Hi, I keep meeting technicians in university and hospital labs whose bench steriliser is too small for their media bottles, and who have no room for a built-in one. I'd like us to make a floor-standing, top-loading steam autoclave on castors. One person pours in purified water, lowers the baskets, shuts the lid, and comes back to a sterile load and a record printed on 57 mm paper. Plan on 600 a year.

It needs at least 28 litres of usable space, with room for three 1 litre bottles (101 mm across, 225 tall) standing up. Cycles run from 100 to 134 °C, so up to 2.1 bar gauge, and whatever holds the lid must take three times that without bending for good. Nobody may be able to undo the lid with more than 0.15 bar inside, even in a power cut. Closing it should need no tools and no more than 60 N from each hand. The loading rim can't be higher than 900 mm. Closed, it must fit 600 wide, 650 deep and 1200 high; with the lid open it has to stand in a gap 1000 mm wide between benches. It mustn't tip with the lid open, even on a 10 degree slope. I want it under 70 kg empty, so two people can get it up a step. It runs from a 230 V, 10 A appliance lead (IEC C14 inlet) and drains into a 10 mm bore hose. People will wipe the outside with ethanol.

Remember what we are: a stainless sheet and welding shop with lathes and a mill. Tooling has to stay simple, so no large injection moulds or press tools, and we have no machine for brushing sheet edges.

---

## What the load and the room demand

Three 101 mm bottles need a circle of 101 × 2.155 = 218 mm. With a basket and some play, that points to a bore of about 300. A bore of 300 with 440 mm from grid to rim gives π × 1.5² × 4.4 = 31.1 L.

The lid seals on a mean diameter of 314 mm, so steam lifts it with 0.21 × π × 157² = 16.3 kN. The gasket adds an estimated 2.5 kN, so I take 19 kN at work. At three times the pressure it is 3 × 16.3 + 2.5 = 51 kN. This force decides most of the machine.

## Choices weighed

| Question | Option | At the brief's limits | Result |
|---|---|---|---|
| Chamber | 250 bore | 28 L needs 570 depth, which puts the rim at 920 | too high |
| | 350 bore | only 291 deep, but 22 kN of steam on the lid | heavier closure |
| | **300 bore** | 31 L, rim at 790 | chosen |
| Closure | six swing bolts | 8.5 kN each is easy, but six nuts a cycle and six things to interlock | loses |
| | bayonet ring | quick, but drags the gasket round and needs a large lugged ring | loses |
| | **one screw under a beam** | one wheel, one interlock | chosen |
| Opening | hinged at the rear | about 17 kg to lift, 29 N m, in front of the controls | loses |
| | **level swing** | no lifting, but needs room at the side | chosen |
| Lock | electric bolt | in a power cut it either frees the lid or traps the load | loses |
| | **pin raised by steam** | needs no power | chosen |

## A closed loop of force

The beam turns on a pivot post and hooks a notch under the head of a catch post, 390 mm away. Both posts stand on 20 mm lugs welded through to the rim flange. The reaction returns to the vessel 23 mm outside the rim, and none of it enters the cabinet.

The beam is S355, 60 wide and 62 deep at the middle. Its bore leaves a section modulus of about 18 800 mm³. At 51 kN the moment is 51 000 × 390 / 4 = 5.0 kN m, or 265 MPa against a yield of 335.

The spindle is Tr24 × 3 in a bronze nut. Its thinnest loaded place, 20.4 mm, bears 51 000 / 327 = 156 MPa, against at least 190 for cold, annealed 303. The thread's slope is 2.4 degrees, well under its friction angle, so it holds itself.

Closing takes about 2500 × (11.25 × 0.20 + 6.7 × 0.15) = 8 N m; I allow 9. On the 200 mm wheel that is about 48 N per hand.

Five turns lift the lid 15 mm. Its spigot stands 6 mm in the bore when shut, so the beam cannot swing until the lid is raised. A guide pin stops the lid turning, and the gasket is squeezed by 2 mm of its 10 without being twisted.

## Locking by steam alone

A rolling diaphragm in the lid lifts a pin into a notched disc on the spindle. With the pin through the disc, its spring and weight take 2.8 N. Over 269 mm² that is 0.10 bar, and with friction I expect 0.11. Twelve notches mean the wheel turns at most 30 degrees before it stops, which eases the gasket by 0.25 mm.

A switch beside the catch post keeps the heater off until the lid is screwed down.

## Boiling, purging, draining

A 2 kW ring element draws 2000 / 230 = 8.7 A. Three litres cover it and stay about 28 mm under the grid. The thermostat's bulb lies on top of the element, so it falls dry first.

The purge valve is closed without power, so after a power cut the chamber cools shut and liquids do not boil over. A filtered vacuum breaker lets air in on cooling. The safety valve opens at 2.5 bar through its own outlet.

## A cool, dry cabinet that stands up

The deck clears the lugs by 5 mm and the rim and posts by 4. A silicone seal fills the gap and keeps spills off the wiring.

Opening moves the closure's 17 kg sideways by 390 mm, and with it the weight of the whole 68 kg by 17 × 390 / 68 = 98. That weight lies about 590 high, so a 10 degree slope down to the right adds 590 × 0.176 = 104, and it falls 202 right of centre. Castors at 183, as on the left, touch the floor at 183 - 19 = 164 when turned inward, and the machine would tip. Ballast of 6 kg on the left would only bring the weight back to (68 × 202 - 6 × 183) / 74 = 171. The right castors therefore stand at 235, each screwed into a pad beside the base's side wall. The side panels' lower edge is cut 10 mm up at both ends, so that they pass the wheels when they are hung.

The console's nose stays 59 mm behind the wheel, to leave room for knuckles.

## Pieces, materials and processes

| Pieces | Material | Process | What it asks |
|---|---|---|---|
| Shell | 316L, 2 mm | laser, roll, seam weld | seam clear of the sockets |
| Bottom, lid dome | 316L | spinning | generous knuckle |
| Rim flange, lid ring | 316L | turning | gasket groove open to a face |
| Lugs | 304 plate | profile cut, welded, then milled | post seats cut after welding |
| Beam | S355 | flame cut, milled | seats sunk 1.5 mm, open to the cutter |
| Posts | 42CrMo4, chromed | turning | shoulders and threads on one axis |
| Spindle | 303 | turning, milling | thread relief |
| Panels, base, uprights | 304 | laser, press brake | holes clear of bends |
| Deck | 304, polished | laser, brake, welded corners | skirt runs round the corners |
| Console; lid cover | ABS V0; PP | thermoforming, routed | 3 degrees of draft, one skin |
| Handwheel, drain knob | bakelite | small moulds | even walls |
| Gasket, seals | silicone | rubber moulding | parting line off the sealing face |
| Pipes | copper | tube bending | radius 25 on 10 mm tube |

At 600 a year, formed sheet suits the big plastic covers without large injection moulds. With no brushing machine, open sheet edges get a 0.25 mm chamfer on the mill; the few it cannot reach are ground by hand.

## Bought parts

Heater, probe, thermostat, valves, fittings, castors, printer, gauge, switches, relay and power supply are bought. So are the fasteners; those clinched into 304 sheet are hardened stainless, because ordinary ones would not bite.

## Order of assembly

1. Weld vessel and lid, passivate, test with water.
2. Wrap the vessel; fit heater, probe, valves and pipes.
3. Bolt left rail, right pads, castors and uprights to the base, then hang the vessel.
4. Fit front panel, deck with its seal, pivot post and drain knob.
5. Build lid, lock, spindle and beam as one unit, lower it onto the pivot and tighten the nuts. Fit cover and wheel.
6. Fit electrical chassis and console; close sides and back; test the earth and run a cycle.

## Check against the brief

- **Space, 28 L:** met, 31.1 L.
- **Three 1 L bottles:** met, standing in the upper basket: their 218 mm circle passes its 250 mm ledge, and their tops at 536 + 225 = 761 stay under the rim. The lower one then takes only pieces under 184 mm tall.
- **134 °C, 2.1 bar gauge:** to be tested; the 2 mm shell bears only 0.21 × 150 / 2 = 16 MPa. The lid's dome, pressed down at its middle, bears more and is still to be worked out.
- **Three times the pressure:** to be tested with water. Beam and spindle stay below yield by the sums above; posts, lugs, spindle nut and dome need such sums before that test.
- **Locked above 0.15 bar:** to be tested; 0.10 by the sum, 0.11 expected with friction. The wheel can still move up to 30 degrees.
- **60 N per hand:** about 48 N estimated, to be tested. The wheel needs no tools.
- **Rim under 900:** met, 790.
- **Closed size:** met, 517 × 580 × 1090 of the 600 × 650 × 1200 allowed, over lid cover, right castors, screw heads and hose barbs; 537 wide with those castors turned outward.
- **1000 wide when open:** met, 903. The lid also sweeps about 235 mm in front of the cabinet.
- **10 degree slope, lid open:** to be tested. With the slope down to the right, the weight falls 202 mm right of centre by the sum above, inside 235 - 19 = 216, where the right castors touch the floor when turned inward. That is close for estimated weights, so a tilt test with the lid open must prove it. The castors drawn have no brakes; the front pair must get them, or the machine rolls.
- **Under 70 kg:** to be tested. I estimate 21.4 for the vessel, 16.6 for the closure, 2.0 for its posts, 11.3 for base and uprights, 11.9 for panels and deck, 2.0 for pipes and drain and 2.7 for the console: 68 kg, or 71 with baskets. If "empty" counts them, that is a miss and over 1 kg has to come off; the buyer must still say. Panels of 1 mm would add 2.5 and pass the limit, so they are 0.8, at some cost in stiffness. The wiring and the second bolt named below have to fit into the 2 kg left or, if baskets count, be saved on top of that 1 kg, so the finished machine must be weighed.
- **230 V, 10 A:** met, 9.0 A: 8.7 for the heater and 0.3 for the controls.
- **Drain hose, paper:** met, 10 mm barb and 57 mm printer.
- **Ethanol:** to be tested on console and films.
- **Sterile load:** not shown yet; temperatures throughout, spore ampoules in full bottles and spore strips in both baskets must prove the cycle before release.

One need is still missed: the lock senses pressure, not the load's temperature. Liquids must stay inside until the controller signals the end. A second bolt, sprung shut, must hold the disc until a probe in the load reads a safe temperature, to be found by test with full bottles; in a power cut it keeps the load in. Its place on the lid, its lead to a lid that swings and the probe's way into the chamber have to be worked out. The model below still lacks this bolt, and can't be released before it is in.

design.py (build123d, millimetres) builds the pieces and their assembly, and ends with product, the parts list, where each made piece names the folder of its shop programs. Its other words: bodies: what moves as one, the first standing still; joins: how the copies of a body hold; joints: a tree, each at 0 in the pose drawn; stops: copies that meet at the end of a range; loops: pins that close a linkage; followers: pushed along until they touch; rolls: how it runs on the floor; springs: their two ends; cables: drawn only; order: each copy with the way it comes from, and how far; show: about six seconds of the product at work; along: threaded on before the wire is fixed; carries: the load of its use; yearly: how many are made in a year; spec: the ratings, loads, sizes and flows of such a product; harnesses: wires and cables with their ends, holds and runs, cut to length; fills: oil, gas, sand, potting or vacuum in a vessel, not drawn. Part 1 of 3:

FILE: design.py
from math import asin, atan2, cos, degrees, hypot, radians, sin, sqrt, tan

from build123d import *


# Cabinet
WIDTH, DEPTH, CORNER_R = 505, 550, 20
DECK_Z, DECK_T, SKIRT = 775, 1.5, 19
PANEL_Z, PANEL_TOP, PANEL_T = 60.2, 771, 0.8
HALF_W, HALF_D = WIDTH / 2 - DECK_T, DEPTH / 2 - DECK_T  # outer faces of the panels
SEAM_X, SEAM_GAP, LIP, HEM = 214, 1, 12, 22
VENTS, VENT_PITCH, VENT_L, VENT_W, VENT_Z = 12, 30, 31, 6, 732
SCREW_Z, FRONT_SCREWS, SIDE_SCREWS = 764, (-205, 0, 205), (-226, 0, 226)
PILOT, CLEAR, CLINCH = 2.8, 4.5, 5.4  # holes: for a 3.5 tapping screw to bite, for it or an M4 to pass, for an M4 clinch nut
EDGE_BREAK = 0.25  # chamfer on the panels' open cut edges, made by their programs
HEM_SCREW, HEM_IN = 140, 15
BASE_Z, FRAME_T, BASE_RISE, REAR_RISE = PANEL_Z + PANEL_T, 2, 30, 125
BASE_TOP, BACK_Z, BACK_SCREW_Z = BASE_Z + FRAME_T, 170, 178
CASTOR_X, RIGHT_X, CASTOR_Y, CASTOR_D, TRAIL = 183, 235, 218, 50, 19  # the right castors stand further out, for the open lid
CASTORS = [(x, y) for y in (-CASTOR_Y, CASTOR_Y) for x in (-CASTOR_X, RIGHT_X)]
RAIL_W, RAIL_L, RAIL_H, RISER_H, PAD_TAP = 40, 480, 10, 40, 10  # a rail holds the left castors and the drain valve's riser; each right castor has a pad, tapped off centre
TOE_Y, TOE_H = 175, 10  # beyond this the side panels' lower edge is cut up, to pass the wheels
STAT_AT, STAT_HOLE, BASE_EARTH, DECK_EARTH = (10, 120), 14, (70, 120), (135, 222)  # x, z on the base's rear wall; x, y on the deck
UPRIGHT_W, BOLT_Y, FOOT_X = 112, 30, 219

# Vessel
AXIS_Y, BORE_R, WALL, RIM_Z, RIM_R = -55, 150, 2, 790, 172
SHELL_Z, NECK_Z, STRAIGHT, CROWN, KNUCKLE, BOSS_R = 325, 730, 10, 300, 30, 50
CROWN_Z = sqrt((CROWN - KNUCKLE) ** 2 - (BORE_R - KNUCKLE) ** 2) - STRAIGHT  # centre of the crown, over the shell's lower edge
BOSS_Z, BOSS_T = SHELL_Z + CROWN_Z - sqrt(CROWN**2 - BOSS_R**2), 14
HEATER_X, DRAIN_PORT, BULB_PORT, EARTH_PORT = 20, (0, -26), (12.75, 28), (-16, 28)
HEATER_R, HEATER_D, HEATER_RISE, HEATER_SEAL, BULB_D, BULB_ARC = 85, 8.5, 24.5, 1.5, 4, 60
SOCKET_Z, SOCKET_L, SPIGOT_D, PROBE_L = 705, 30, 10, 90
SOCKETS = [(150, 342), (60, SOCKET_Z), (90, SOCKET_Z), (120, SOCKET_Z)]  # angle, z: probe under the grid, safety valve, purge valve, gauge tee
LUG_T, LUG_W, LUG_X, LUG_BEVEL, SPOT_D, SPOT_H = 20, 104, 236, 9, 38, 1
DECK_AIR, DECK_GAP, SEAL_LIP, SEAL_SQUEEZE = 5, 4, 3, 0.6  # the deck keeps clear of the hot lugs, rim and posts
LUG_Z = DECK_Z - DECK_T - DECK_AIR - LUG_T
JACKET_Z, JACKET_T, JACKET_H, JACKET_GAP, BAND_Z = 360, 20, 320, 1, (400, 625)
GRID_Z, GRID_R, GRID_T, GRID_FEET, GRID_FOOT_R, GRID_FOOT_W = 350, 140, 1.5, 6, 126, 30
G18, G14 = (9.728, 0.907), (13.157, 1.337)  # ISO 228 pipe threads: diameter, pitch

# Baskets, 270 x 185
BASKET_R, BASKET_H, BASKET_T, BASKET_SLOT, BASKET_SLOTS, BASKET_ROWS = 135, 185, 1, (40, 14), 24, (32, 82, 132)
WIRE_D, BAIL_Z, BAIL_R, BAIL_BEND, BAIL_OFFSET, BAIL_END = 5, 179.5, 107, 5, 6.5, 141
LEDGE_W, LEDGE_T, REST_W, REST_L, REST_ANGLE = 10, 1.5, 14, 12, 45

# Closure
POST_X, POST_R, POST_Z = 195, 18, LUG_Z + LUG_T - SPOT_H
BEAM_W, BEAM_Z, BEAM_END, BEAM_UNDER, BEAM_TOP = 60, 845, 881, 872, 934
BEAM_X, SEAT = POST_X + BEAM_W / 2, 1.5  # half length; depth of the milled seats
BEAM = [(40, BEAM_UNDER), (40, BEAM_UNDER - SEAT), (100, BEAM_UNDER - SEAT), (160, BEAM_Z), (BEAM_X, BEAM_Z), (BEAM_X, BEAM_END), (150, BEAM_END), (150, BEAM_END + SEAT), (60, BEAM_TOP)]
NUT_D, NUT_H, NUT_SCREW_Z, DOG_D, DOG_IN, SPINDLE_HOLE = 32, 40, 904, 5.5, 2.5, 26  # the set screw lies in the beam's neutral plane
BUSH_D, NOTCH_R, NOTCH_MOUTH = 32, 12.5, 31
GUIDE_D, GUIDE_X, GUIDE_L, GUIDE_IN, GUIDE_END = 12, 58, 48, 4, 902
END_FLOAT, SAG_ROOM = 0.5, 4  # the unclamped beam sinks on its pivot and sags about 1.5 at the catch
SWING, STOP_D, STOP_R, STOP_Z = 180, 10, 26, 833
STOP_ANGLE = SWING - 180 + degrees(asin(STOP_D / STOP_R))
LEAD, TURNS = 3, 5  # spindle Tr24 x 3
LIFT = LEAD * TURNS
LID_Z, LID_R, RING_H, DOME_R, DOME_T, DOME_EDGE = RIM_Z + 1, 167, 16, 360, 4, 152
SEAL_R, GROOVE_W, GROOVE_H, GASKET_H = 157, 13, 7, 10
LID_BOSS_Z, LID_BOSS_R, LID_BOSS_T, CUP_H, PAD_T = 838, 70, 24, 10, 3
COLLAR_R, NECK_R, RETAINER_R, RETAINER_T, RETAINER_SCREWS = 15, 10.5, 27, 3, [(-21, 0), (0, 21), (21, 0)]
SPINDLE_Z = LID_BOSS_Z - CUP_H + PAD_T
WHEEL_Z, WHEEL_R, RIM_W, WHEEL_H, WHEEL_PARTING, INSERT_D, INSERT_H, POCKET_R, CAP_Z = 942, 100, 13.5, 59, 33, 28, 26, 11, 35
SPOKE, SPOKE_ANGLE = [(24, 38), (70, 90), (120, 90)], -8  # half of a window
SEAT_D, KEY_W, KEY_L, KEY_Z, KEYSEAT, KEYWAY, KEYWAY_W = 15, 5, 20, 123, 4.5, 9.8, 5.06
SKIN, DRAFT = 3, 3  # formed shells
COVER_Z, COVER_SCREW_X, COVER_HOLE, BLEND = 797, 48, 30, 4
DRUMS = [(0, 176, 105, 10), (-POST_X, 63, 116, 8), (POST_X, 47, 116, 8)]  # x, radius, height, edge radius
RIDGE = [(98, 160, 53), (BEAM_TOP + SKIN - COVER_Z, 66, 38)]  # height, half length, half width
GATE_X, GATE_H, GATE_R = (-229, -168.5), 104, 6  # opening through which the catch post leaves
LOCK_Y, LOCK_D, LOCK_STROKE, LOCK_H, LOCK_R, LOCK_FLOOR, LOCK_SEAT = -45, 34, 10, 44, 10.5, 5, 13
PISTON_R, PISTON_H, DIAPHRAGM_T, BEAD_H, BEAD_SQUEEZE = 8, 10, 0.6, 2, 0.4
PISTON_Z = LOCK_FLOOR + DIAPHRAGM_T
DISC_Z, DISC_R, DISC_T, DISC_FLATS, DISC_NOTCHES, DISC_NOTCH_W = 14, 50, 3, 25, 12, 14  # on the spindle
CLIP_R, CLIP_W = 14.3, 1.6  # DIN 471 groove for a 30 shaft
SWITCH_Y, SWITCH_D, SWITCH_L, PLUNGER_Z = -37, 12, 32, 792  # lid switch, in front of the catch post
STRIKER_Z, STRIKER_W, STRIKER_T, STRIKER_X = 799, 16, 4, hypot(POST_X, SWITCH_Y)

# Pipework
PIPE_D, PIPE_WALL, PIPE_BEND, PIPE_IN, VALVE_REACH = 10, 1, 25, 20, 23
DRAIN_X, DRAIN_Y, DRAIN_Z, TEE_Y = -191, 101, 140, 250
VALVE_FOOT = BASE_TOP + RAIL_H + RISER_H - DRAIN_Z
DROP_R = BORE_R + WALL + SOCKET_L + VALVE_REACH
SAFETY_AT = (DROP_R * cos(radians(SOCKETS[1][0])), AXIS_Y + DROP_R * sin(radians(SOCKETS[1][0])))
OUTLET_X = (DRAIN_X, SAFETY_AT[0])
PURGE_RUN = (DRAIN_X, TEE_Y - AXIS_Y - DROP_R)
UNION_Z = BOSS_Z - BOSS_T
DRAIN_PIPE = [(0, 0, UNION_Z - 12 - DRAIN_Z), (0, 0, 0), (DRAIN_X, 0, 0), (DRAIN_X, DRAIN_Y - PIPE_IN - AXIS_Y - DRAIN_PORT[1], 0)]
PURGE_PIPE = [(0, 0, 0), (0, 0, -85), (hypot(*PURGE_RUN), 0, -85), (hypot(*PURGE_RUN), 0, DRAIN_Z + 2 * PIPE_IN - SOCKET_Z)]
SAFETY_PIPE = [(0, 0, SOCKET_Z - PIPE_IN - DRAIN_Z), (0, 0, 0), (0, TEE_Y - PIPE_IN - SAFETY_AT[1], 0)]
LINK_L = TEE_Y - DRAIN_Y - 2 * PIPE_IN
ROD_D, ROD_WALL, ROD_Z, ROD_L, ROD_PIN = 12, 1.5, DRAIN_Z + 22, 640, 12
KNOB_Z, KNOB_R, KNOB_H, KNOB_PARTING, LABEL_D = 782, 33, 30, 26, (37, 78)
GROMMETS, GROMMET_D = [(205, 195), (-10, 200), (-60, 190)], 16  # mains, signals, gauge hose

# Console, from the deck
SLOPE, CONSOLE_BACK, CONSOLE_FRONT, CHIN_Z, CONSOLE_R, CONSOLE_GAP = 55, 270, 157, 136, 8, 2
PODS = [(-243, -48, 311, 101, 176), (-150, 243, 289, 130, 171)]  # left x, right x, top, nose y, nose z
FILM_T, KEY_FILM, KEYPAD, KEYPAD_R, KEYPAD_T, WINDOW_R = 0.5, 0.3, (154, 148), 8, 1.5, 2
KEYS, KEY_TOP, KEY_RISE = [(x, y) for y in (1.5, -15.5) for x in (-21, 0, 21)], 11, 0.5
KEY_CAP, KEY_HOLE, PANE, PANE_T = 8, 14, (105, 30), 2
LCD_Y, LCD_VIEW, BOARD_Y, BOARD, BOARD_T, STANDOFF = 38, (99, 24), -24, (120, 72), 1.6, 10
LCD_HOLES = [(x, LCD_Y + y) for x in (-57.5, 57.5) for y in (-18.5, 18.5)]
BOARD_HOLES = [(x, y) for x in (-42, 42) for y in (-30, 30)]
KEYPAD_STUDS, KEYPAD_WINDOW = [(x, y) for x in (-70, 70) for y in (-62, 62)], (128, 128)
PRINTER_AT, PRINTER_CUT, DOOR_SEAT = (30, 77), 78, 1.5
CATCH_X, CATCH_Y, CATCH_Z = 32, 25, -1.5  # a sprung bolt holds the paper door on each side of the paper
NOSE_D, NOSE_GUIDE, CATCH_COLLAR, CATCH_REST, CATCH_STROKE = 3, 2, 4, 0.2, 1.4  # with the door shut the collar stands off its shoulder
TONGUE_W, TONGUE_L, TONGUE_BACK, TONGUE_NECK, TONGUE_CREST, TONGUE_LEAD = 4, 7.5, 4, 2, 0.6, 30  # back, neck and crest from the bolt's wall
CATCH_SPRING_D, CATCH_WIRE, CATCH_SPRING_L = 3.8, 0.3, 9
STEAM_TRAVEL, STEM_D, STEM_GUIDE, STEM_COLLAR, COLLAR_T = 2, 4, 2, 6, 1  # inside the steam button
STEAM_SPRING_D, STEAM_WIRE, STEAM_SPRING_L, STEAM_SEAT = 5.5, 0.5, 8, -7
ROUNDS = [((115, 92), 50), ((163, 92), 16), ((203, 92), 25)]  # gauge, steam button, power switch: place, hole
DIAL_END, DIAL_SWEEP, DIAL_ZERO = -45, 270, 67.5  # gauge: angle of the last tick, of the whole scale, and from -1 to 0 bar
OVERLAY = [(-22, 23), (88, 23), (108, 48), (227, 48), (227, 136), (-22, 136)]
BLOCK, BLOCK_X, TOP_BLOCK_X = 20, (-200, 60, 150), (-147, 147)
CHASSIS_Y, CHASSIS_W, CHASSIS_H, CHASSIS_FOOT, CHASSIS_SCREWS = CONSOLE_BACK - 2, 476, 110, 30, (-180, -20, 105)
UNIT_Z, INLET_X, RELAY_X, SUPPLY_X, CHASSIS_EARTHS = 55, 200, 45, -90, [(168, 24), (145, 24)]
RELAY_HOLE, SUPPLY_HOLE, INLET_CUT, LUG_GAP = 23.8, 27.5, (27.5, 32), 1  # the gap takes a ring terminal
RELAY_STUDS = [(RELAY_X + s * RELAY_HOLE, UNIT_Z) for s in (-1, 1)]

X, Y, Z = Vector(1, 0, 0), Vector(0, 1, 0), Vector(0, 0, 1)
LOW = (Align.CENTER, Align.CENTER, Align.MIN)
LEAN = tan(radians(DRAFT))


def at(point, z_dir=Z, x_dir=None):
    return Plane(origin=Vector(point), x_dir=x_dir, z_dir=z_dir).location


def on_face(pod, x=0, up=0):
    """A place on a sloping face of the console, up from its nose."""
    return Location((0, *PODS[pod][3:]), (SLOPE, 0, 0)) * Pos(x, up)


def roof(pod, y):
    """Height of the console's roof, which falls toward the front by the draft."""
    top, nose_y, nose_z = PODS[pod][2:]
    return top + (y - nose_y - (top - nose_z) / tan(radians(SLOPE))) * LEAN


KEYPAD_AT = on_face(0, -147, 85)
BACK_SCREWS = [(x, CHASSIS_H - 7) for x in TOP_BLOCK_X] + [(x, roof(pod, CHASSIS_Y - BLOCK / 2) - SKIN - BLOCK / 2) for pod, x in enumerate(TOP_BLOCK_X)]


def turned(profile):
    """An outline of (radius, z), revolved."""
    with BuildPart() as part:
        with BuildSketch(Plane.XZ):
            Polygon(*profile, align=None)
        revolve(axis=Axis.Z)
    return part.part


def stack(*steps, bore=0):
    """Rounds (diameter, from, to) and hexagons (across flats, from, to, 6) on the z axis."""
    with BuildPart() as part:
        for size, start, end, *sides in steps:
            with BuildSketch(Plane.XY.offset(start)):
                RegularPolygon(size / 2, *sides, major_radius=False) if sides else Circle(size / 2)
            extrude(amount=end - start)
        if bore:
            Hole(bore / 2)
    return part.part


def holes(places, d, depth=None, way=Z):
    """Drills the piece in hand from points on a face that looks along way."""
    with Locations(*[at(p, way) for p in places]):
        Cylinder(d / 2, 2 * (depth or 4), mode=Mode.SUBTRACT)


def drilled(part, places, d, depth):
    with BuildPart() as unit:
        add(part)
        holes(places, d, depth)
    return unit.part


def flange(middle, out, up, length, rise, t, r=None):
    """A square bend and its leg, on the edge whose middle on the sheet's outer face is given."""
    r = r or t
    with BuildPart() as leg:
        with BuildSketch(Plane(middle, out, out.cross(up))):
            with Locations((0, r + t)):
                Circle(r + t)
                Circle(r, mode=Mode.SUBTRACT)
                Rectangle(r + t, r + t, align=(Align.MIN, Align.MAX), mode=Mode.INTERSECT)
            if rise > r + t:
                with Locations((r, r + t)):
                    Rectangle(t, rise - r - t, align=Align.MIN)
        extrude(amount=length / 2, both=True)
    return leg.part


def swept(path, d, wall=0):
    with BuildPart() as part:
        with BuildSketch(Plane(path @ 0, z_dir=path % 0)):
            Circle(d / 2)
            if wall:
                Circle(d / 2 - wall, mode=Mode.SUBTRACT)
        sweep(path=path)
    return part.part


def pipe_run(points):
    with BuildLine() as path:
        FilletPolyline(*points, radius=PIPE_BEND)
    return path.wire()


# ---- Cabinet

def make_base():
    x, y, t = HALF_W - PANEL_T, HALF_D - PANEL_T, FRAME_T
    side, front = 2 * (HALF_D - 1.5 * HEM), 2 * (SEAM_X - 3)
    with BuildPart() as base:
        with BuildSketch():
            Rectangle(2 * x - 4 * t, side)
            Rectangle(front, 2 * y - 4 * t)
            with GridLocations(VENT_PITCH, 300, 5, 2):
                SlotOverall(80, VENT_W, rotation=90, mode=Mode.SUBTRACT)
        extrude(amount=t)
        for s in (-1, 1):
            add(flange((s * (x - 2 * t), 0, 0), s * X, Z, side, BASE_RISE, t))
            add(flange((0, s * (y - 2 * t), 0), s * Y, Z, front, REAR_RISE if s > 0 else BASE_RISE, t))
            holes([(s * FOOT_X, AXIS_Y + k * BOLT_Y) for k in (-1, 1)], 9)
            holes([(s * (HALF_W - HEM_IN), k * HEM_SCREW) for k in (-1, 1)] + [(s * HEM_SCREW, HEM_IN - HALF_D)], PILOT)
        holes([(s * HEM_SCREW, y, BACK_SCREW_Z - BASE_Z) for s in (-1, 1)], PILOT, way=Y)
        holes(CASTORS, 10.5)
        holes([(DRAIN_X, DRAIN_Y)], 7)
        for (side_x, z), d in (*[((k, DRAIN_Z), 13.5) for k in OUTLET_X], (STAT_AT, 12), (BASE_EARTH, 4), *[((STAT_AT[0] + s * STAT_HOLE, STAT_AT[1]), 4.5) for s in (-1, 1)]):
            holes([(side_x, y, z - BASE_Z)], d, way=Y)
    return base.part


RAIL_TAPS, RAIL_BOLT = [(0, -CASTOR_Y, 0), (0, CASTOR_Y, 0)], (DRAIN_X + CASTOR_X, DRAIN_Y, 0)


def make_left_rail():
    with BuildPart() as rail:
        Box(RAIL_W, RAIL_L, RAIL_H, align=LOW)
        holes(RAIL_TAPS, 10, 16)
        holes([RAIL_BOLT], 7, 16)
    return rail.part


def make_valve_riser():
    return stack((20, 0, RISER_H), bore=7)


def make_castor_pad():
    with BuildPart() as pad:
        Box(RAIL_W, RAIL_W, RAIL_H, align=LOW)
        holes([(PAD_TAP, 0)], 10, 16)
    return pad.part


def make_upright():
    t, top = FRAME_T, LUG_Z + LUG_T - BASE_TOP
    with BuildPart() as upright:
        with Locations((LUG_X + t / 2, 0, 2 * t)):
            Box(t, UPRIGHT_W - 4 * t, top - 2 * t, align=LOW)
        for s in (-1, 1):
            add(flange((LUG_X + t, s * (UPRIGHT_W / 2 - 2 * t), top / 2 + t), s * Y, -X, top - 2 * t, 22, t))
        add(flange((LUG_X + t, 0, 2 * t), -Z, -X, UPRIGHT_W - 8 * t, 34, t))
        holes([(FOOT_X, s * BOLT_Y) for s in (-1, 1)], 9)
        holes([(LUG_X, s * BOLT_Y, top - LUG_T / 2) for s in (-1, 1)], 9, way=X)
    return upright.part


def make_side_panel():
    t, high, y = PANEL_T, PANEL_TOP - PANEL_Z - 2 * PANEL_T, DEPTH / 2 - CORNER_R
    middle, lip_x = 2 * t + high / 2, SEAM_X + SEAM_GAP + 2 * t
    with BuildPart() as panel:
        with Locations((HALF_W - t / 2, 0, middle)):
            Box(t, 2 * y, high)
        for s in (-1, 1):
            add(flange((HALF_W, s * y, middle), s * Y, -X, high, HALF_W - lip_x, t, CORNER_R - DECK_T - t))
            add(flange((lip_x, s * HALF_D, middle), -X, -s * Y, high, LIP, t))
        add(flange((HALF_W, 0, 2 * t), -Z, -X, 2 * (y - CORNER_R), HEM, t))
        with Locations(*[(HALF_W, s * (TOE_Y + 50), 0) for s in (-1, 1)]):
            Box(100, 100, 2 * TOE_H, mode=Mode.SUBTRACT)
        holes([(HALF_W, k, SCREW_Z - PANEL_Z) for k in SIDE_SCREWS], CLINCH, way=X)
        holes([(HALF_W - HEM_IN, s * HEM_SCREW) for s in (-1, 1)], CLEAR)
    return panel.part


def vented_panel(bottom):
    """Outer face on y = 0, lips toward +y, z from the cabinet's lower edge."""
    t, high, middle = PANEL_T, PANEL_TOP - PANEL_Z - bottom, (PANEL_TOP - PANEL_Z + bottom) / 2
    with BuildPart() as panel:
        with BuildSketch(Plane.XZ):
            with Locations((0, middle)):
                Rectangle(2 * SEAM_X - 4 * t, high)
            with Locations((0, VENT_Z - PANEL_Z)), GridLocations(VENT_PITCH, 0, VENTS, 1):
                SlotOverall(VENT_L, VENT_W, rotation=90, mode=Mode.SUBTRACT)
        extrude(amount=-t)
        for s in (-1, 1):
            add(flange((s * (SEAM_X - 2 * t), 0, middle), s * X, Y, high, LIP, t))
        holes([(x, 0, SCREW_Z - PANEL_Z) for x in FRONT_SCREWS], CLINCH, way=Y)
    return panel.part


def make_front_panel():
    with BuildPart() as panel:
        add(vented_panel(2 * PANEL_T))
        add(flange((0, 0, 2 * PANEL_T), -Z, Y, 2 * SEAM_X - LIP, HEM, PANEL_T))
        holes([(s * HEM_SCREW, HEM_IN) for s in (-1, 1)], CLEAR)
    return panel.part


def make_back_panel():
    with BuildPart() as panel:
        add(vented_panel(BACK_Z - PANEL_Z))
        holes([(s * HEM_SCREW, 0, BACK_SCREW_Z - PANEL_Z) for s in (-1, 1)], CLEAR, way=Y)
    return panel.part


def mouth(gap):
    """An outline round the rim and both posts."""
    with BuildSketch() as outline:
        Circle(RIM_R + gap)
        with GridLocations(2 * POST_X, 0, 2, 1):
            Circle(POST_R + gap)
        fillet([v for v in vertices() if abs(v.Y) > 1], 12 - gap)
    return outline.sketch


def make_deck():  # its corner seams are welded and polished; beads left out
    """Top face on z = 0. The side skirts run on round the corners."""
    t, x, y, tab = DECK_T, WIDTH / 2 - CORNER_R, DEPTH / 2 - CORNER_R, SKIRT - DECK_T
    with BuildPart() as deck:
        with BuildSketch():
            RectangleRounded(WIDTH - 2 * t - 0.5, DEPTH - 2 * t - 0.5, CORNER_R - t - 0.25)
            with GridLocations(WIDTH - 2 * t, 0, 2, 1):
                Rectangle(2 * t, 2 * y, mode=Mode.SUBTRACT)
            with GridLocations(0, DEPTH - 2 * t, 1, 2):
                Rectangle(2 * x, 2 * t, mode=Mode.SUBTRACT)
            add(Pos(0, AXIS_Y) * mouth(DECK_GAP), mode=Mode.SUBTRACT)
        extrude(amount=-t)
        for s in (-1, 1):
            add(flange((s * (WIDTH / 2 - 2 * t), 0, 0), s * X, -Z, 2 * y - 1, SKIRT, t))
            add(boxes((t, 2 * y, -SKIRT, -2 * t, s * (WIDTH - t) / 2, 0)))
            add(flange((0, s * (DEPTH / 2 - 2 * t), 0), s * Y, -Z, 2 * x - 1, SKIRT, t))
            for k in (-1, 1):
                add(flange((s * WIDTH / 2, k * y, tab / 2 - SKIRT), k * Y, -s * X, tab, CORNER_R, t, CORNER_R - t))
            holes([(s * WIDTH / 2, k, SCREW_Z - DECK_Z) for k in SIDE_SCREWS], CLEAR, way=X)
            holes([(k, s * DEPTH / 2, SCREW_Z - DECK_Z) for k in FRONT_SCREWS], CLEAR, way=Y)
        holes([(-POST_X, AXIS_Y + SWITCH_Y)], SWITCH_D + 0.2)
        holes([(DRAIN_X, DRAIN_Y)], 20.5)
        holes([DECK_EARTH], 4)
        holes(GROMMETS, GROMMET_D)
        holes([(k, CONSOLE_FRONT + SKIN + BLOCK / 2) for k in BLOCK_X], CLEAR)
        holes([(k, CHASSIS_Y - CHASSIS_FOOT + 10) for k in CHASSIS_SCREWS], PILOT)
    return deck.part


def make_deck_seal():
    """Its groove takes the deck's edge; it keeps spills out, and carries the deck on the lugs."""
    with BuildPart() as seal:
        extrude(mouth(DECK_GAP + SEAL_LIP), DECK_T, Z)
        extrude(mouth(DECK_GAP), DECK_T, -Z)
        extrude(Pos(0, 0, -DECK_T) * mouth(DECK_GAP + SEAL_LIP), 2, -Z)
        with GridLocations(2 * POST_X, 0, 2, 1):
            add(stack((2 * (POST_R + DECK_GAP + SEAL_LIP), -DECK_T - DECK_AIR, -DECK_T)))
            Hole(POST_R - SEAL_SQUEEZE)
        Hole(RIM_R - SEAL_SQUEEZE)
    return seal.part


# ---- Vessel

RIM_OUTSIDE = [(BORE_R + WALL, NECK_Z - RIM_Z), (BORE_R + WALL, -50), (BORE_R + 6, -46), (RIM_R - 1, -46), (RIM_R, -45), (RIM_R, -6), (RIM_R - 1, -5), (RIM_R - 4, -5), (RIM_R - 4, -1), (RIM_R - 5, 0)]
RIM_BORE = [(BORE_R + 2, 0), (BORE_R, -2), (BORE_R, NECK_Z - RIM_Z)]
BOTTOM_BOSS = [(0, -BOSS_T), (BOSS_R - 9, -BOSS_T), (BOSS_R - 8, 1 - BOSS_T), (BOSS_R - 8, -4), (BOSS_R, -4), (BOSS_R, 0), (0, 0)]
SOCKET = [(SPIGOT_D / 2, -WALL), (SPIGOT_D / 2, 0), (8, 0), (8, 8), (11, 11), (11, SOCKET_L - 0.5), (10.5, SOCKET_L)]
SOCKET_BORE = [(G14[0] / 2, SOCKET_L), (G14[0] / 2, SOCKET_L - 13), (5.9, SOCKET_L - 13), (5.9, SOCKET_L - 17), (3.5, SOCKET_L - 17), (3.5, -WALL)]


def make_rim_flange():
    return turned(RIM_OUTSIDE + RIM_BORE)


def make_shell():
    with BuildPart() as shell:
        add(stack((2 * (BORE_R + WALL), 0, NECK_Z - SHELL_Z), bore=2 * BORE_R))
        with Locations(*[Rot(0, 0, a) * at((BORE_R, 0, z - SHELL_Z), X) for a, z in SOCKETS]):
            Cylinder(SPIGOT_D / 2 + 0.1, 10, mode=Mode.SUBTRACT)
    return shell.part


def bottom_line(out=0):
    """Torispherical head to DIN 28011, from the boss to the shell's edge; out from its inner face."""
    first, last = degrees(asin(BOSS_R / (CROWN + out))), degrees(asin((BORE_R - KNUCKLE) / (CROWN - KNUCKLE)))
    with BuildLine() as line:
        CenterArc((0, CROWN_Z), CROWN + out, first - 90, last - first)
        CenterArc((BORE_R - KNUCKLE, -STRAIGHT), KNUCKLE + out, last - 90, 90 - last)
        Line((BORE_R + out, -STRAIGHT), (BORE_R + out, 0))
    return line.wire()


def dome_line(out=0):
    """The lid's dome, from the boss to the ring."""
    first, last = degrees(asin(LID_BOSS_R / (DOME_R + out))), degrees(asin(DOME_EDGE / DOME_R))
    with BuildLine() as line:
        CenterArc((0, -sqrt(DOME_R**2 - DOME_EDGE**2)), DOME_R + out, 90 - first, first - last)
    return line.wire()


def spun(line, t):
    inner, outer = line(0), line(t)
    with BuildPart() as part:
        with BuildSketch(Plane.XZ):
            with BuildLine():
                add([inner, outer])
                Line(inner @ 0, outer @ 0)
                Line(inner @ 1, outer @ 1)
            make_face()
        revolve(axis=Axis.Z)
    return part.part


def make_dished_bottom():
    return spun(bottom_line, WALL)


def make_bottom_boss():
    with BuildPart() as boss:
        add(turned(BOTTOM_BOSS))
        holes([(-HEATER_X, 0), (HEATER_X, 0)], 14.5, BOSS_T)
        holes([DRAIN_PORT], G14[0], BOSS_T)
        holes([BULB_PORT], 10, BOSS_T)
        holes([(*EARTH_PORT, -BOSS_T)], 4, 7)
        holes([(*EARTH_PORT, -BOSS_T)], 3.3, 9.5)
    return boss.part


def make_socket():
    return turned(SOCKET + SOCKET_BORE)


def lug_plate():
    with BuildPart() as plate:
        with BuildSketch():
            Rectangle(LUG_X, LUG_W, align=(Align.MIN, Align.CENTER))
            fillet(vertices().group_by(Axis.X)[-1], 5)
            Circle(RIM_R, mode=Mode.SUBTRACT)
        extrude(amount=LUG_T)
    return plate.part


LUG_BOLTS, POST_HOLE, SWITCH_HOLE = [(LUG_X, s * BOLT_Y, LUG_T / 2) for s in (-1, 1)], 20.5, SWITCH_D + 5


def make_lug():
    """Bevelled from both faces, so that its weld to the rim goes right through."""
    toe = RIM_R + LUG_BEVEL
    with BuildPart() as lug:
        add(lug_plate())
        add(Rot(0, 0, 180) * turned([(toe, 0), (toe - LUG_T / 2, LUG_T / 2), (toe, LUG_T), (BORE_R, LUG_T), (BORE_R, 0)]), mode=Mode.SUBTRACT)
        holes([(POST_X, 0)], POST_HOLE, LUG_T)
        holes([(POST_X, 0, 0), (POST_X, 0, LUG_T)], SPOT_D, SPOT_H)
        holes([(POST_X, -SWITCH_Y)], SWITCH_HOLE, LUG_T)
        holes(LUG_BOLTS, 8, 17, X)
        holes(LUG_BOLTS, 6.8, 21, X)
    return lug.part


def make_jacket():  # foil-faced mineral felt
    with BuildPart() as jacket:
        with BuildSketch(Plane.XZ):
            with Locations((BORE_R + WALL, 0)):
                Rectangle(JACKET_T, JACKET_H, align=Align.MIN)
        revolve(axis=Axis.Z, revolution_arc=360 - JACKET_GAP)
    return jacket.part


def make_heater_grid():
    """Top face on z = 0; its feet stand on the crown."""
    t, foot = GRID_T, GRID_Z - SHELL_Z - CROWN_Z + sqrt(CROWN**2 - GRID_FOOT_R**2 - GRID_FOOT_W**2 / 4)
    with BuildPart() as grid:
        with BuildSketch():
            Circle(GRID_R)
            Circle(15, mode=Mode.SUBTRACT)
            for r in (50, 75, 100):
                with PolarLocations(r, r * 6 // 25):
                    Circle(6, mode=Mode.SUBTRACT)
            with PolarLocations(GRID_FOOT_R - 2 * t, GRID_FEET):
                Rectangle(40, GRID_FOOT_W + 4 * t, align=(Align.MIN, Align.CENTER), mode=Mode.SUBTRACT)
        extrude(amount=-t)
        with PolarLocations(GRID_FOOT_R - 2 * t, GRID_FEET):
            add(flange((0, 0, 0), X, -Z, GRID_FOOT_W, foot, t))
    return grid.part


# ---- Baskets

def make_basket_wall():
    """The bail's ends pass two slots, which the ledge closes."""
    with BuildPart() as wall:
        add(stack((2 * BASKET_R, BASKET_T, BASKET_H - LEDGE_T), bore=2 * (BASKET_R - BASKET_T)))
        with Locations((0, 0, BAIL_Z - WIRE_D / 2)):
            Box(2 * BAIL_END, WIRE_D + 1, BASKET_H, align=LOW, mode=Mode.SUBTRACT)
        with BuildSketch(*[p * at((0, 0, 0), X, Y) for p in PolarLocations(BASKET_R, BASKET_SLOTS, 180 / BASKET_SLOTS)]):
            with Locations(*[(0, z) for z in BASKET_ROWS]):
                SlotOverall(*BASKET_SLOT, rotation=90)
        extrude(amount=-3 * BASKET_T, mode=Mode.SUBTRACT)
    return wall.part


def make_basket_floor():
    with BuildPart() as floor:
        with BuildSketch():
            Circle(BASKET_R)
            for r in (30, 60, 90, 120):
                with PolarLocations(r, r // 5):
                    Circle(8, mode=Mode.SUBTRACT)
        extrude(amount=BASKET_T)
    return floor.part


def make_basket_ledge():
    """Top face on z = 0. The next basket stands on it wherever the bore lets it lie; the bail lies on one of two sloping tongues."""
    t, slope = LEDGE_T, radians(REST_ANGLE)
    root = BAIL_R + BAIL_OFFSET + (2 * t + WIRE_D / 2 + (BASKET_H - 2 * t - BAIL_Z) * cos(slope)) / sin(slope)
    with BuildPart() as ledge:
        with BuildSketch():
            Rectangle(REST_W, 2 * BASKET_R - LEDGE_W)
            Rectangle(REST_W, 2 * root, mode=Mode.SUBTRACT)
            add(Circle(BASKET_R, mode=Mode.PRIVATE) - Circle(BASKET_R - LEDGE_W, mode=Mode.PRIVATE))
        extrude(amount=-t)
        with BuildSketch(Plane.YZ):
            with Locations((-root, -2 * t)):
                Circle(2 * t)
                Circle(t, mode=Mode.SUBTRACT)
                Polygon((0, 0), (3 * t * tan(slope), 3 * t), (0, 3 * t), align=None, mode=Mode.INTERSECT)
                with Locations(Rot(0, 0, -REST_ANGLE) * Pos(0, t)):
                    Rectangle(REST_L, t, align=Align.MIN)
            mirror(about=Plane.YZ)
        extrude(amount=REST_W / 2, both=True)
    return ledge.part


def bail_line():
    with BuildLine() as path:
        FilletPolyline((BAIL_END, 0), (BAIL_R, 0), (BAIL_R, BAIL_OFFSET), radius=BAIL_BEND)
        CenterArc((0, BAIL_OFFSET), BAIL_R, 0, 90)
        mirror(about=Plane.YZ)
    return path.wire()


def make_basket_bail():
    return swept(bail_line(), WIRE_D)


# ---- Closure

STUB = [(0, -42), (9, -42), (10, -41), (10, 0), (POST_R - 0.5, 0), (POST_R, 0.5)]  # M20 x 1.5
BUSH_FLANGE, TOMMY_Z, HEAD_Z = 3.5, 45, BEAM_END - POST_Z
COLLAR_Z, JOURNAL_Z = BEAM_Z - POST_Z - BUSH_FLANGE - END_FLOAT, HEAD_Z + BUSH_FLANGE
PIVOT_POST = STUB + [(POST_R, COLLAR_Z), (12.47, COLLAR_Z), (12.47, JOURNAL_Z), (10, JOURNAL_Z), (10, JOURNAL_Z + 22), (9, JOURNAL_Z + 23), (0, JOURNAL_Z + 23)]
CATCH_POST = STUB + [(POST_R, BEAM_Z - POST_Z - SAG_ROOM), (NOTCH_R - 0.5, BEAM_Z - POST_Z - SAG_ROOM), (NOTCH_R - 0.5, HEAD_Z), (20, HEAD_Z), (20, HEAD_Z + 10), (18, HEAD_Z + 12), (0, HEAD_Z + 12)]
THREAD_D, THREAD_TIP, THREAD_DEPTH = 24, 1.1, 1.75  # Tr24 x 3 to ISO 2904: width of the groove's floor, depth
RELIEF_R, RELIEF_END = 10.2, 27
RUN_OUT = THREAD_D / 2 - RELIEF_R  # the thread ends in a 45 degree chamfer to below its root
NUT_PHASE = (SPINDLE_Z - BEAM_UNDER + LEAD / 2) % LEAD
NUT_R, NUT_CORE, NUT_FLANGE = NUT_D / 2 - 0.025, (THREAD_D - LEAD) / 2, 5
SHOULDER_Z = BEAM_UNDER - NUT_FLANGE - LIFT - SPINDLE_Z  # meets the nut when the lid is up
SPINDLE_FOOT = [(0, 0), (10, 0), (COLLAR_R, 1), (COLLAR_R, 6.8), (NECK_R, 6.8), (NECK_R, 11), (COLLAR_R, 11)]
CLIP_GROOVE = [(r, DISC_Z + DISC_T + z) for r, z in ((COLLAR_R, 0), (CLIP_R, 0), (CLIP_R, CLIP_W), (COLLAR_R, CLIP_W))]
SPINDLE_SCREW = [(COLLAR_R, SHOULDER_Z), (RELIEF_R, SHOULDER_Z), (RELIEF_R, RELIEF_END), (THREAD_D / 2, RELIEF_END + RUN_OUT), (THREAD_D / 2, 81), (9, 84)]
SPINDLE_SEAT = [(9, WHEEL_Z - SPINDLE_Z), (SEAT_D / 2 - 0.01, WHEEL_Z - SPINDLE_Z), (SEAT_D / 2 - 0.01, 136), (7, 136.5), (0, 136.5)]
SPINDLE_END = (0, *SPINDLE_SEAT[-1])
SPINDLE_NUT = [(20.5, -NUT_FLANGE), (21, 0.5 - NUT_FLANGE), (21, 0), (NUT_R, 0), (NUT_R, NUT_H - 1.5), (NUT_D / 2 - 0.5, NUT_H)]
NUT_BORE = [(NUT_CORE + 2, NUT_H), (NUT_CORE, NUT_H - 2), (NUT_CORE, 2 - NUT_FLANGE), (NUT_CORE + 2, -NUT_FLANGE)]
LID_OUTSIDE = [(BORE_R - 2.5, -7), (BORE_R - 1, -5.5), (BORE_R - 1, 0), (LID_R - 0.5, 0), (LID_R, 0.5), (LID_R, RING_H - 2), (LID_R - 2, RING_H)]  # its spigot enters the bore, so a lowered lid cannot swing
LID_BORE = [(146, RING_H), (146, -7)]
LID_GROOVE = [(SEAL_R + s * half, z) for s, half, z in ((-1, 5.5, 0), (-1, GROOVE_W / 2, GROOVE_H), (1, GROOVE_W / 2, GROOVE_H), (1, 5.5, 0))]  # dovetail
LID_BOSS = [(0, -LID_BOSS_T), (25, -LID_BOSS_T), (LID_BOSS_R, -7), (LID_BOSS_R, 0)]
LID_CUP = [(COLLAR_R + 0.5, 0), (COLLAR_R + 0.5, -CUP_H), (0, -CUP_H)]
THRUST_PAD = [(0, 0), (COLLAR_R - 1, 0), (COLLAR_R, 1), (COLLAR_R, PAD_T), (0, PAD_T)]
WHEEL_CAP = [(0, 0), (12.9, 0), (12.9, 2), (0, 2)]
EYE_R = 22
BEAM_PLAN = [(-BEAM_X, BEAM_W / 2), (120, BEAM_W / 2), (POST_X, EYE_R)]
NOTCH = [(-POST_X - NOTCH_R, 0.5), (-POST_X + NOTCH_R, 0.5), (-POST_X + NOTCH_MOUTH - NOTCH_R, BEAM_W / 2 + 1), (-POST_X - NOTCH_R, BEAM_W / 2 + 1)]


def make_pivot_post():
    with BuildPart() as post:
        add(turned(PIVOT_POST))
        holes([(0, 0, STOP_Z - POST_Z)], STOP_D, POST_R, X)
    return post.part


def make_catch_post():
    with BuildPart() as post:
        add(turned(CATCH_POST))
        holes([(0, 0, TOMMY_Z)], STOP_D, POST_R, X)  # a bar holds it while its nut is tightened
    return post.part


def make_beam():
    """The underside of its ends lies on z = 0."""
    side = [(x, z - BEAM_Z) for x, z in BEAM]
    with BuildPart() as beam:
        with BuildSketch(Plane.XZ):
            Polygon(*side, *[(-x, z) for x, z in side[::-1]], align=None)
        extrude(amount=BEAM_W / 2, both=True)
        with BuildSketch():
            Polygon(*[(x, -y) for x, y in BEAM_PLAN], *BEAM_PLAN[::-1], align=None)
            with Locations((POST_X, 0)):
                Circle(EYE_R)
            Polygon(*NOTCH, align=None, mode=Mode.SUBTRACT)
            with Locations((-POST_X, 0.5)):
                Circle(NOTCH_R, mode=Mode.SUBTRACT)
        extrude(amount=BEAM_TOP - BEAM_Z, mode=Mode.INTERSECT)
        holes([(0, 0)], SPINDLE_HOLE, 100)
        holes([(0, 0)], NUT_D, BEAM_UNDER - BEAM_Z + NUT_H + 1)
        holes([(GUIDE_X, 0)], GUIDE_D + 1.5, GUIDE_END - BEAM_Z)
        holes([(0, -BEAM_W / 2, NUT_SCREW_Z - BEAM_Z)], 8, BEAM_W / 2, Y)
        holes([(POST_X, 0)], BUSH_D, 100)
        holes([(POST_X - STOP_R, 0)], STOP_D, 100)
        holes([(s * COVER_SCREW_X, 0, BEAM_TOP - BEAM_Z) for s in (-1, 1)], 4, 9)
        holes([(s * COVER_SCREW_X, 0, BEAM_TOP - BEAM_Z) for s in (-1, 1)], 3.3, 12)
    return beam.part


def cut_helix(floor, outward, start, turns):
    """Cuts the piece in hand with a trapezoidal groove that opens outward (1) or inward (-1) from the radius floor."""
    deep = THREAD_DEPTH + 0.5
    side = [(floor, THREAD_TIP / 2), (floor + outward * deep, THREAD_TIP / 2 + deep * tan(radians(15)))]
    section = Face(Wire.make_polygon([(r, 0, -z) for r, z in side] + [(r, 0, z) for r, z in side[::-1]]))
    groove = Solid.sweep(section, Edge.make_helix(LEAD, LEAD, floor), is_frenet=True)
    for k in range(turns):
        add(Pos(0, 0, start + k * LEAD) * groove, mode=Mode.SUBTRACT)


def make_spindle_nut():
    with BuildPart() as part:
        add(Rot(0, 0, 90) * turned(SPINDLE_NUT + NUT_BORE))
        cut_helix(NUT_CORE + THREAD_DEPTH, -1, NUT_PHASE - 3 * LEAD, 17)
        holes([(0, -NUT_R, NUT_SCREW_Z - BEAM_UNDER)], DOG_D + 0.2, DOG_IN, Y)
    return part.part


def make_spindle():
    with BuildPart() as spindle:
        add(Rot(0, 0, 90) * turned(SPINDLE_FOOT + CLIP_GROOVE + SPINDLE_SCREW + SPINDLE_SEAT))
        cut_helix(THREAD_D / 2 - THREAD_DEPTH, 1, 8 * LEAD, 20)
        with Locations((0, 0, DISC_Z)), PolarLocations((DISC_FLATS + COLLAR_R) / 2, 4):  # a square for the lock disc
            Box(COLLAR_R, 2 * COLLAR_R, SHOULDER_Z - DISC_Z, align=LOW, mode=Mode.SUBTRACT)
        holes([SPINDLE_END], 5, 12)
        holes([SPINDLE_END], 4.2, 16)
        with BuildSketch(Plane((KEYSEAT, 0, KEY_Z), Z, X)):
            SlotOverall(KEY_L, KEY_W)  # DIN 6885 keyseat
        extrude(amount=KEY_W, mode=Mode.SUBTRACT)
    return spindle.part


def make_lid_ring():
    return turned(LID_OUTSIDE[:3] + LID_GROOVE + LID_OUTSIDE[3:] + LID_BORE)


def make_lid_dome():
    return spun(dome_line, DOME_T)


def make_lid_boss():
    with BuildPart() as boss:
        add(turned(LID_BOSS + LID_CUP))
        holes(RETAINER_SCREWS, 4, 9)
        holes(RETAINER_SCREWS, 3.3, 12)
        holes([(GUIDE_X, 0)], GUIDE_D + 0.1, GUIDE_IN)
        holes([(0, LOCK_Y)], LOCK_D, LID_BOSS_T)
    return boss.part


def make_guide_pin():
    return stack((GUIDE_D, 0, GUIDE_L))


def make_thrust_pad():
    return turned(THRUST_PAD)


def make_retainer():
    with BuildPart() as retainer:
        with BuildSketch():
            Circle(RETAINER_R)
            with Locations((0, -RETAINER_R)):
                SlotCenterToCenter(2 * RETAINER_R, 2 * NECK_R + 0.4, rotation=90, mode=Mode.SUBTRACT)
            with Locations(*RETAINER_SCREWS):
                Circle(2.25, mode=Mode.SUBTRACT)
        extrude(amount=RETAINER_T)
    return retainer.part


def make_gasket():
    """Its foot snaps into the dovetail; its bead is squeezed by a fifth."""
    with BuildPart() as gasket:
        with BuildSketch(Plane.XZ):
            with Locations((SEAL_R, 0)):
                Rectangle(6, GASKET_H, align=(Align.CENTER, Align.MAX))
                fillet(vertices().group_by(Axis.Y)[0], 2.5)
                Rectangle(GROOVE_W - 0.4, 2.5, align=(Align.CENTER, Align.MAX))
        revolve(axis=Axis.Z)
    return gasket.part


def make_handwheel():
    inner = WHEEL_R - RIM_W
    with BuildPart() as wheel:
        with BuildSketch(Plane.XZ):  # hub and dished web
            Polygon((INSERT_D / 2, 0), (20, 0), (25, 23), (inner + 4, WHEEL_PARTING - 1), (inner + 4, 42), (26, WHEEL_PARTING + 1), (24, CAP_Z + 2), (13, CAP_Z + 2), (13, CAP_Z),
                    (POCKET_R + 0.3, CAP_Z), (POCKET_R, INSERT_H), (INSERT_D / 2, INSERT_H), align=None)
        revolve(axis=Axis.Z)
        for way in (1, -1):  # the windows between the two spokes open away from the parting
            with BuildSketch(Plane.XY.offset(WHEEL_PARTING)):
                Polygon(*[(x, -y) for x, y in SPOKE], *SPOKE[::-1], align=None)
                fillet(vertices().group_by(Axis.X)[0], 10)
                mirror(about=Plane.YZ)
            extrude(amount=way * 30, taper=-3, mode=Mode.SUBTRACT)
        with BuildSketch(Plane.XZ):  # rim
            Polygon((inner + 0.3, WHEEL_PARTING - 4), (WHEEL_R - 0.3, WHEEL_PARTING - 4), (WHEEL_R, WHEEL_PARTING), (WHEEL_R - 1.5, WHEEL_H), (inner + 1, WHEEL_H), (inner, WHEEL_PARTING), align=None)
            fillet(vertices().group_by(Axis.Y)[-1], 5)
            fillet(vertices().group_by(Axis.Y)[0], 3)
        revolve(axis=Axis.Z)
    return wheel.part


def make_wheel_hub():
    with BuildPart() as hub:
        add(stack((INSERT_D, 0, INSERT_H), bore=SEAT_D))
        Box(KEYWAY, KEYWAY_W, INSERT_H, align=(Align.MIN, Align.CENTER, Align.MIN), mode=Mode.SUBTRACT)  # DIN 6885 keyway
    return hub.part


def make_wheel_cap():
    return turned(WHEEL_CAP)


def creases(part):
    """The sharp edges above z = 0."""
    sides = lambda edge: [face.normal_at(edge @ 0.5) for face in part.faces() if edge in face.edges()]
    return [edge for edge in part.edges() if edge.center().Z > 1 and (normals := sides(edge))[0].dot(normals[-1]) < 0.99]


def cover_body(inset, below=0):
    """The cover's outside, or with inset the room in it."""
    with BuildPart() as ridge:
        for z, length, width in RIDGE:
            with BuildSketch(Plane.XY.offset(z)):
                Rectangle(2 * length, 2 * width)
        loft()
        if inset:
            offset(amount=-inset, kind=Kind.INTERSECTION)
        fillet(ridge.edges().filter_by_position(Axis.Z, RIDGE[0][0] + 2 * SKIN, 200), 10 - inset)
    with BuildPart() as body:
        for x, r, h, edge in DRUMS:
            with Locations((x, 0, -below)):
                drum = Cone(r - inset + below * LEAN, r - inset - (h - inset) * LEAN, h - inset + below, rotation=(0, 0, 180 * (x > 0)), align=LOW, mode=Mode.PRIVATE)
            add([drum.fillet(edge - inset, [drum.edges().sort_by(Axis.Z)[-1]])] + [ridge.part] * (x == 0))
            fillet(creases(body.part), BLEND + inset)
    return body.part


def make_cover():
    with BuildPart() as cover:
        add(cover_body(0))
        add(cover_body(SKIN, 5), mode=Mode.SUBTRACT)
        holes([(0, 0, RIDGE[1][0])], COVER_HOLE)
        holes([(s * COVER_SCREW_X, 0, RIDGE[1][0]) for s in (-1, 1)], 4.5)
        with BuildSketch(Plane.XZ):
            with Locations((sum(GATE_X) / 2, 0)):
                RectangleRounded(GATE_X[1] - GATE_X[0], 2 * GATE_H, GATE_R)
        extrude(amount=-100, mode=Mode.SUBTRACT)
    return cover.part


# ---- Pressure lock and lid switch

LOCK_BODY = [(LOCK_D / 2 - 1, 0), (LOCK_D / 2 - 0.05, 1), (LOCK_D / 2 - 0.05, LOCK_H)]
LOCK_BORE = [(14, LOCK_H), (14, LOCK_H - 9), (13.25, LOCK_H - 9), (13.25, LOCK_SEAT), (LOCK_R, LOCK_SEAT), (LOCK_R, LOCK_FLOOR), (7.5, LOCK_FLOOR), (7.5, 0)]  # mouth M28 x 1.5; open to the chamber below
LOCK_STOP, SPRING_SEAT, CAP_AF, HEX_H = PISTON_Z + PISTON_H + LOCK_STROKE - LOCK_H, -7, 30, 5
LOCK_CAP = [(13.1, LOCK_SEAT + BEAD_H - BEAD_SQUEEZE - LOCK_H), (13.1, -9), (14, -8), (14, -2.5), (12.8, -2.5), (12.8, 0)]
LOCK_PISTON = [(0, 0), (PISTON_R - 0.05, 0), (PISTON_R - 0.05, PISTON_H), (3.95, PISTON_H), (3.95, 42.5), (3, 43.5), (1.5, 43.5), (0, 42)]  # ends in a centre hole
SPRING_D, SPRING_WIRE, SPRING_L, SPRING_FREE = 10, 0.6, LOCK_H + SPRING_SEAT - PISTON_Z - PISTON_H, 31  # the pin stands through the disc from 0.11 bar


def make_lock_body():
    return turned(LOCK_BODY + LOCK_BORE)


def make_lock_cap():
    """Its sleeve clamps the diaphragm's bead; the room in it breathes along the pin."""
    low = LOCK_CAP[0][1]
    with BuildPart() as cap:
        add([turned([(0, low), *LOCK_CAP, (0, 0)]), stack((CAP_AF, 0, HEX_H, 6))])
        holes([(0, 0, low)], 2 * LOCK_R, LOCK_STOP - low)
        holes([(0, 0, low)], 12, SPRING_SEAT - low)
        Hole(4)
    return cap.part

def make_lock_diaphragm():
    t, web, bead = DIAPHRAGM_T, LOCK_SEAT - LOCK_FLOOR, LOCK_SEAT - LOCK_FLOOR - BEAD_SQUEEZE / 2
    return turned([(0, 0), (PISTON_R + t, 0), (PISTON_R + t, web), (LOCK_R, web), (LOCK_R, bead), (13, bead), (13, bead + BEAD_H), (LOCK_R, bead + BEAD_H),
                   (LOCK_R, web + t), (PISTON_R, web + t), (PISTON_R, t), (0, t)])


def make_lock_piston():
    return turned(LOCK_PISTON)


def coil(d, wire, length):
    return stack((d, 0, length), bore=d - 2 * wire)


def make_lock_spring():
    return coil(SPRING_D, SPRING_WIRE, SPRING_L)


def make_lock_disc():
    """Turns with the spindle. The pin finds a notch within 30 degrees, which eases the gasket by 0.25."""
    with BuildPart() as disc:
        with BuildSketch():
            Circle(DISC_R)
            with PolarLocations(DISC_R, DISC_NOTCHES):
                SlotCenterToCenter(DISC_NOTCH_W, DISC_NOTCH_W, mode=Mode.SUBTRACT)
        extrude(amount=DISC_T)
        with BuildSketch():
            Circle(COLLAR_R + 0.1)
            Rectangle(DISC_FLATS + 0.2, DISC_FLATS + 0.2, mode=Mode.INTERSECT)
        extrude(amount=DISC_T, mode=Mode.SUBTRACT)
    return disc.part


def striker_plate():
    with BuildPart() as plate:
        with BuildSketch():
            SlotCenterPoint((STRIKER_X / 2, 0), (STRIKER_X, 0), STRIKER_W)
            Circle(LID_R, mode=Mode.SUBTRACT)
        extrude(amount=STRIKER_T)
    return plate.part


def make_striker():
    """On the lid's ring. Its bolt is set to close the switch once the gasket is squeezed by 1."""
    return drilled(striker_plate(), [(STRIKER_X, 0)], 6, STRIKER_T)


# ---- Pipes and drain

DECK_BUSH, BUSH_AF = [(9, -14), (10, -13), (10, -2.5), (8.8, -2.5), (8.8, 0)], 30  # M20 x 1.5
KNOB_PIN_Z = ROD_Z + ROD_L - ROD_PIN - KNOB_Z


def make_drain_pipe():
    return swept(pipe_run(DRAIN_PIPE), PIPE_D, PIPE_WALL)


def make_purge_pipe():
    return swept(pipe_run(PURGE_PIPE), PIPE_D, PIPE_WALL)


def make_link_pipe():
    return stack((PIPE_D, 0, LINK_L), bore=PIPE_D - 2 * PIPE_WALL)


def make_safety_pipe():
    return swept(pipe_run(SAFETY_PIPE), PIPE_D, PIPE_WALL)


def make_drain_rod():
    with BuildPart() as rod:
        add(stack((ROD_D, 0, ROD_L), bore=ROD_D - 2 * ROD_WALL))
        holes([(0, 0, ROD_PIN), (0, 0, ROD_L - ROD_PIN)], 3, ROD_D, Y)
    return rod.part


def make_deck_bush():
    with BuildPart() as bush:
        add([turned([(0, DECK_BUSH[0][1]), *DECK_BUSH, (0, 0)]), stack((BUSH_AF, 0, HEX_H, 6))])
        Hole(ROD_D / 2 + 0.25)
    return bush.part


def knob_moulding():
    with BuildPart() as knob:
        with BuildSketch(Plane.XZ):
            Polygon((0, KNOB_H), (0, KNOB_PIN_Z + ROD_PIN), (ROD_D / 2 + 0.05, KNOB_PIN_Z + ROD_PIN), (ROD_D / 2 + 0.25, 0), (10.5, 0), (11.5, 15), (KNOB_R - 1, 18), (KNOB_R, KNOB_PARTING), (KNOB_R - 0.3, KNOB_H), align=None)
            fillet(vertices().group_by(Axis.Y)[-1].sort_by(Axis.X)[-1], 3.5)
        revolve(axis=Axis.Z)
        with Locations((0, 0, 14)), PolarLocations(KNOB_R + 5, 10):  # finger flutes
            Cone(10, 7, KNOB_PARTING - 15, align=LOW, mode=Mode.SUBTRACT)
    return knob.part


def make_drain_knob():
    with BuildPart() as knob:
        add(knob_moulding())
        holes([(0, 0, KNOB_PIN_Z)], 3.1, ROD_D, Y)
    return knob.part


def make_drain_label():
    return stack((LABEL_D[1], 0, FILM_T), bore=LABEL_D[0])


# ---- Console

def console_body(inset, past=0):
    """The console's outside, or with inset the room in it; past runs on beyond the trim lines."""
    pods = []
    for k, (left, right, top, nose_y, nose_z) in enumerate(PODS):
        with BuildPart() as pod:
            with BuildSketch(Plane.YZ):
                Polygon((330, -40), (330, roof(k, 330)), (nose_y + (top - nose_z) / tan(radians(SLOPE)), top), (nose_y, nose_z), (CONSOLE_FRONT, CHIN_Z), (CONSOLE_FRONT, -25), align=None)
                if inset:
                    offset(amount=-inset, kind=Kind.INTERSECTION)
                fillet(vertices().sort_by(Axis.Y)[2], CONSOLE_R + inset)
                fillet(vertices().sort_by(Axis.Y)[-3:-1], CONSOLE_R - inset)
            extrude(amount=300, both=True)
            with BuildSketch(Plane.XY.offset(CONSOLE_GAP - past)):
                Polygon(*[(x + s * (inset + back * LEAN), CONSOLE_BACK - back) for x, s, back in ((left, 1, 200), (right, -1, 200), (right, -1, -past), (left, 1, -past))], align=None)
            extrude(amount=400, mode=Mode.INTERSECT)
            ends = pod.faces().sort_by(Axis.X)
            fillet([e for e in ends[0].edges() + ends[-1].edges() if e.center().Y < CONSOLE_BACK - 1 and e.center().Z > CONSOLE_GAP + 1], CONSOLE_R - 1 - inset)
        pods.append(pod.part)
    return pods[0] + pods[1]


def instrument_holes(more=0):
    with BuildSketch() as cuts:
        with Locations(PRINTER_AT):
            RectangleRounded(PRINTER_CUT + more, PRINTER_CUT + more, 3)
        for place, d in ROUNDS:
            with Locations(place):
                Circle((d + more) / 2)
    return cuts.sketch
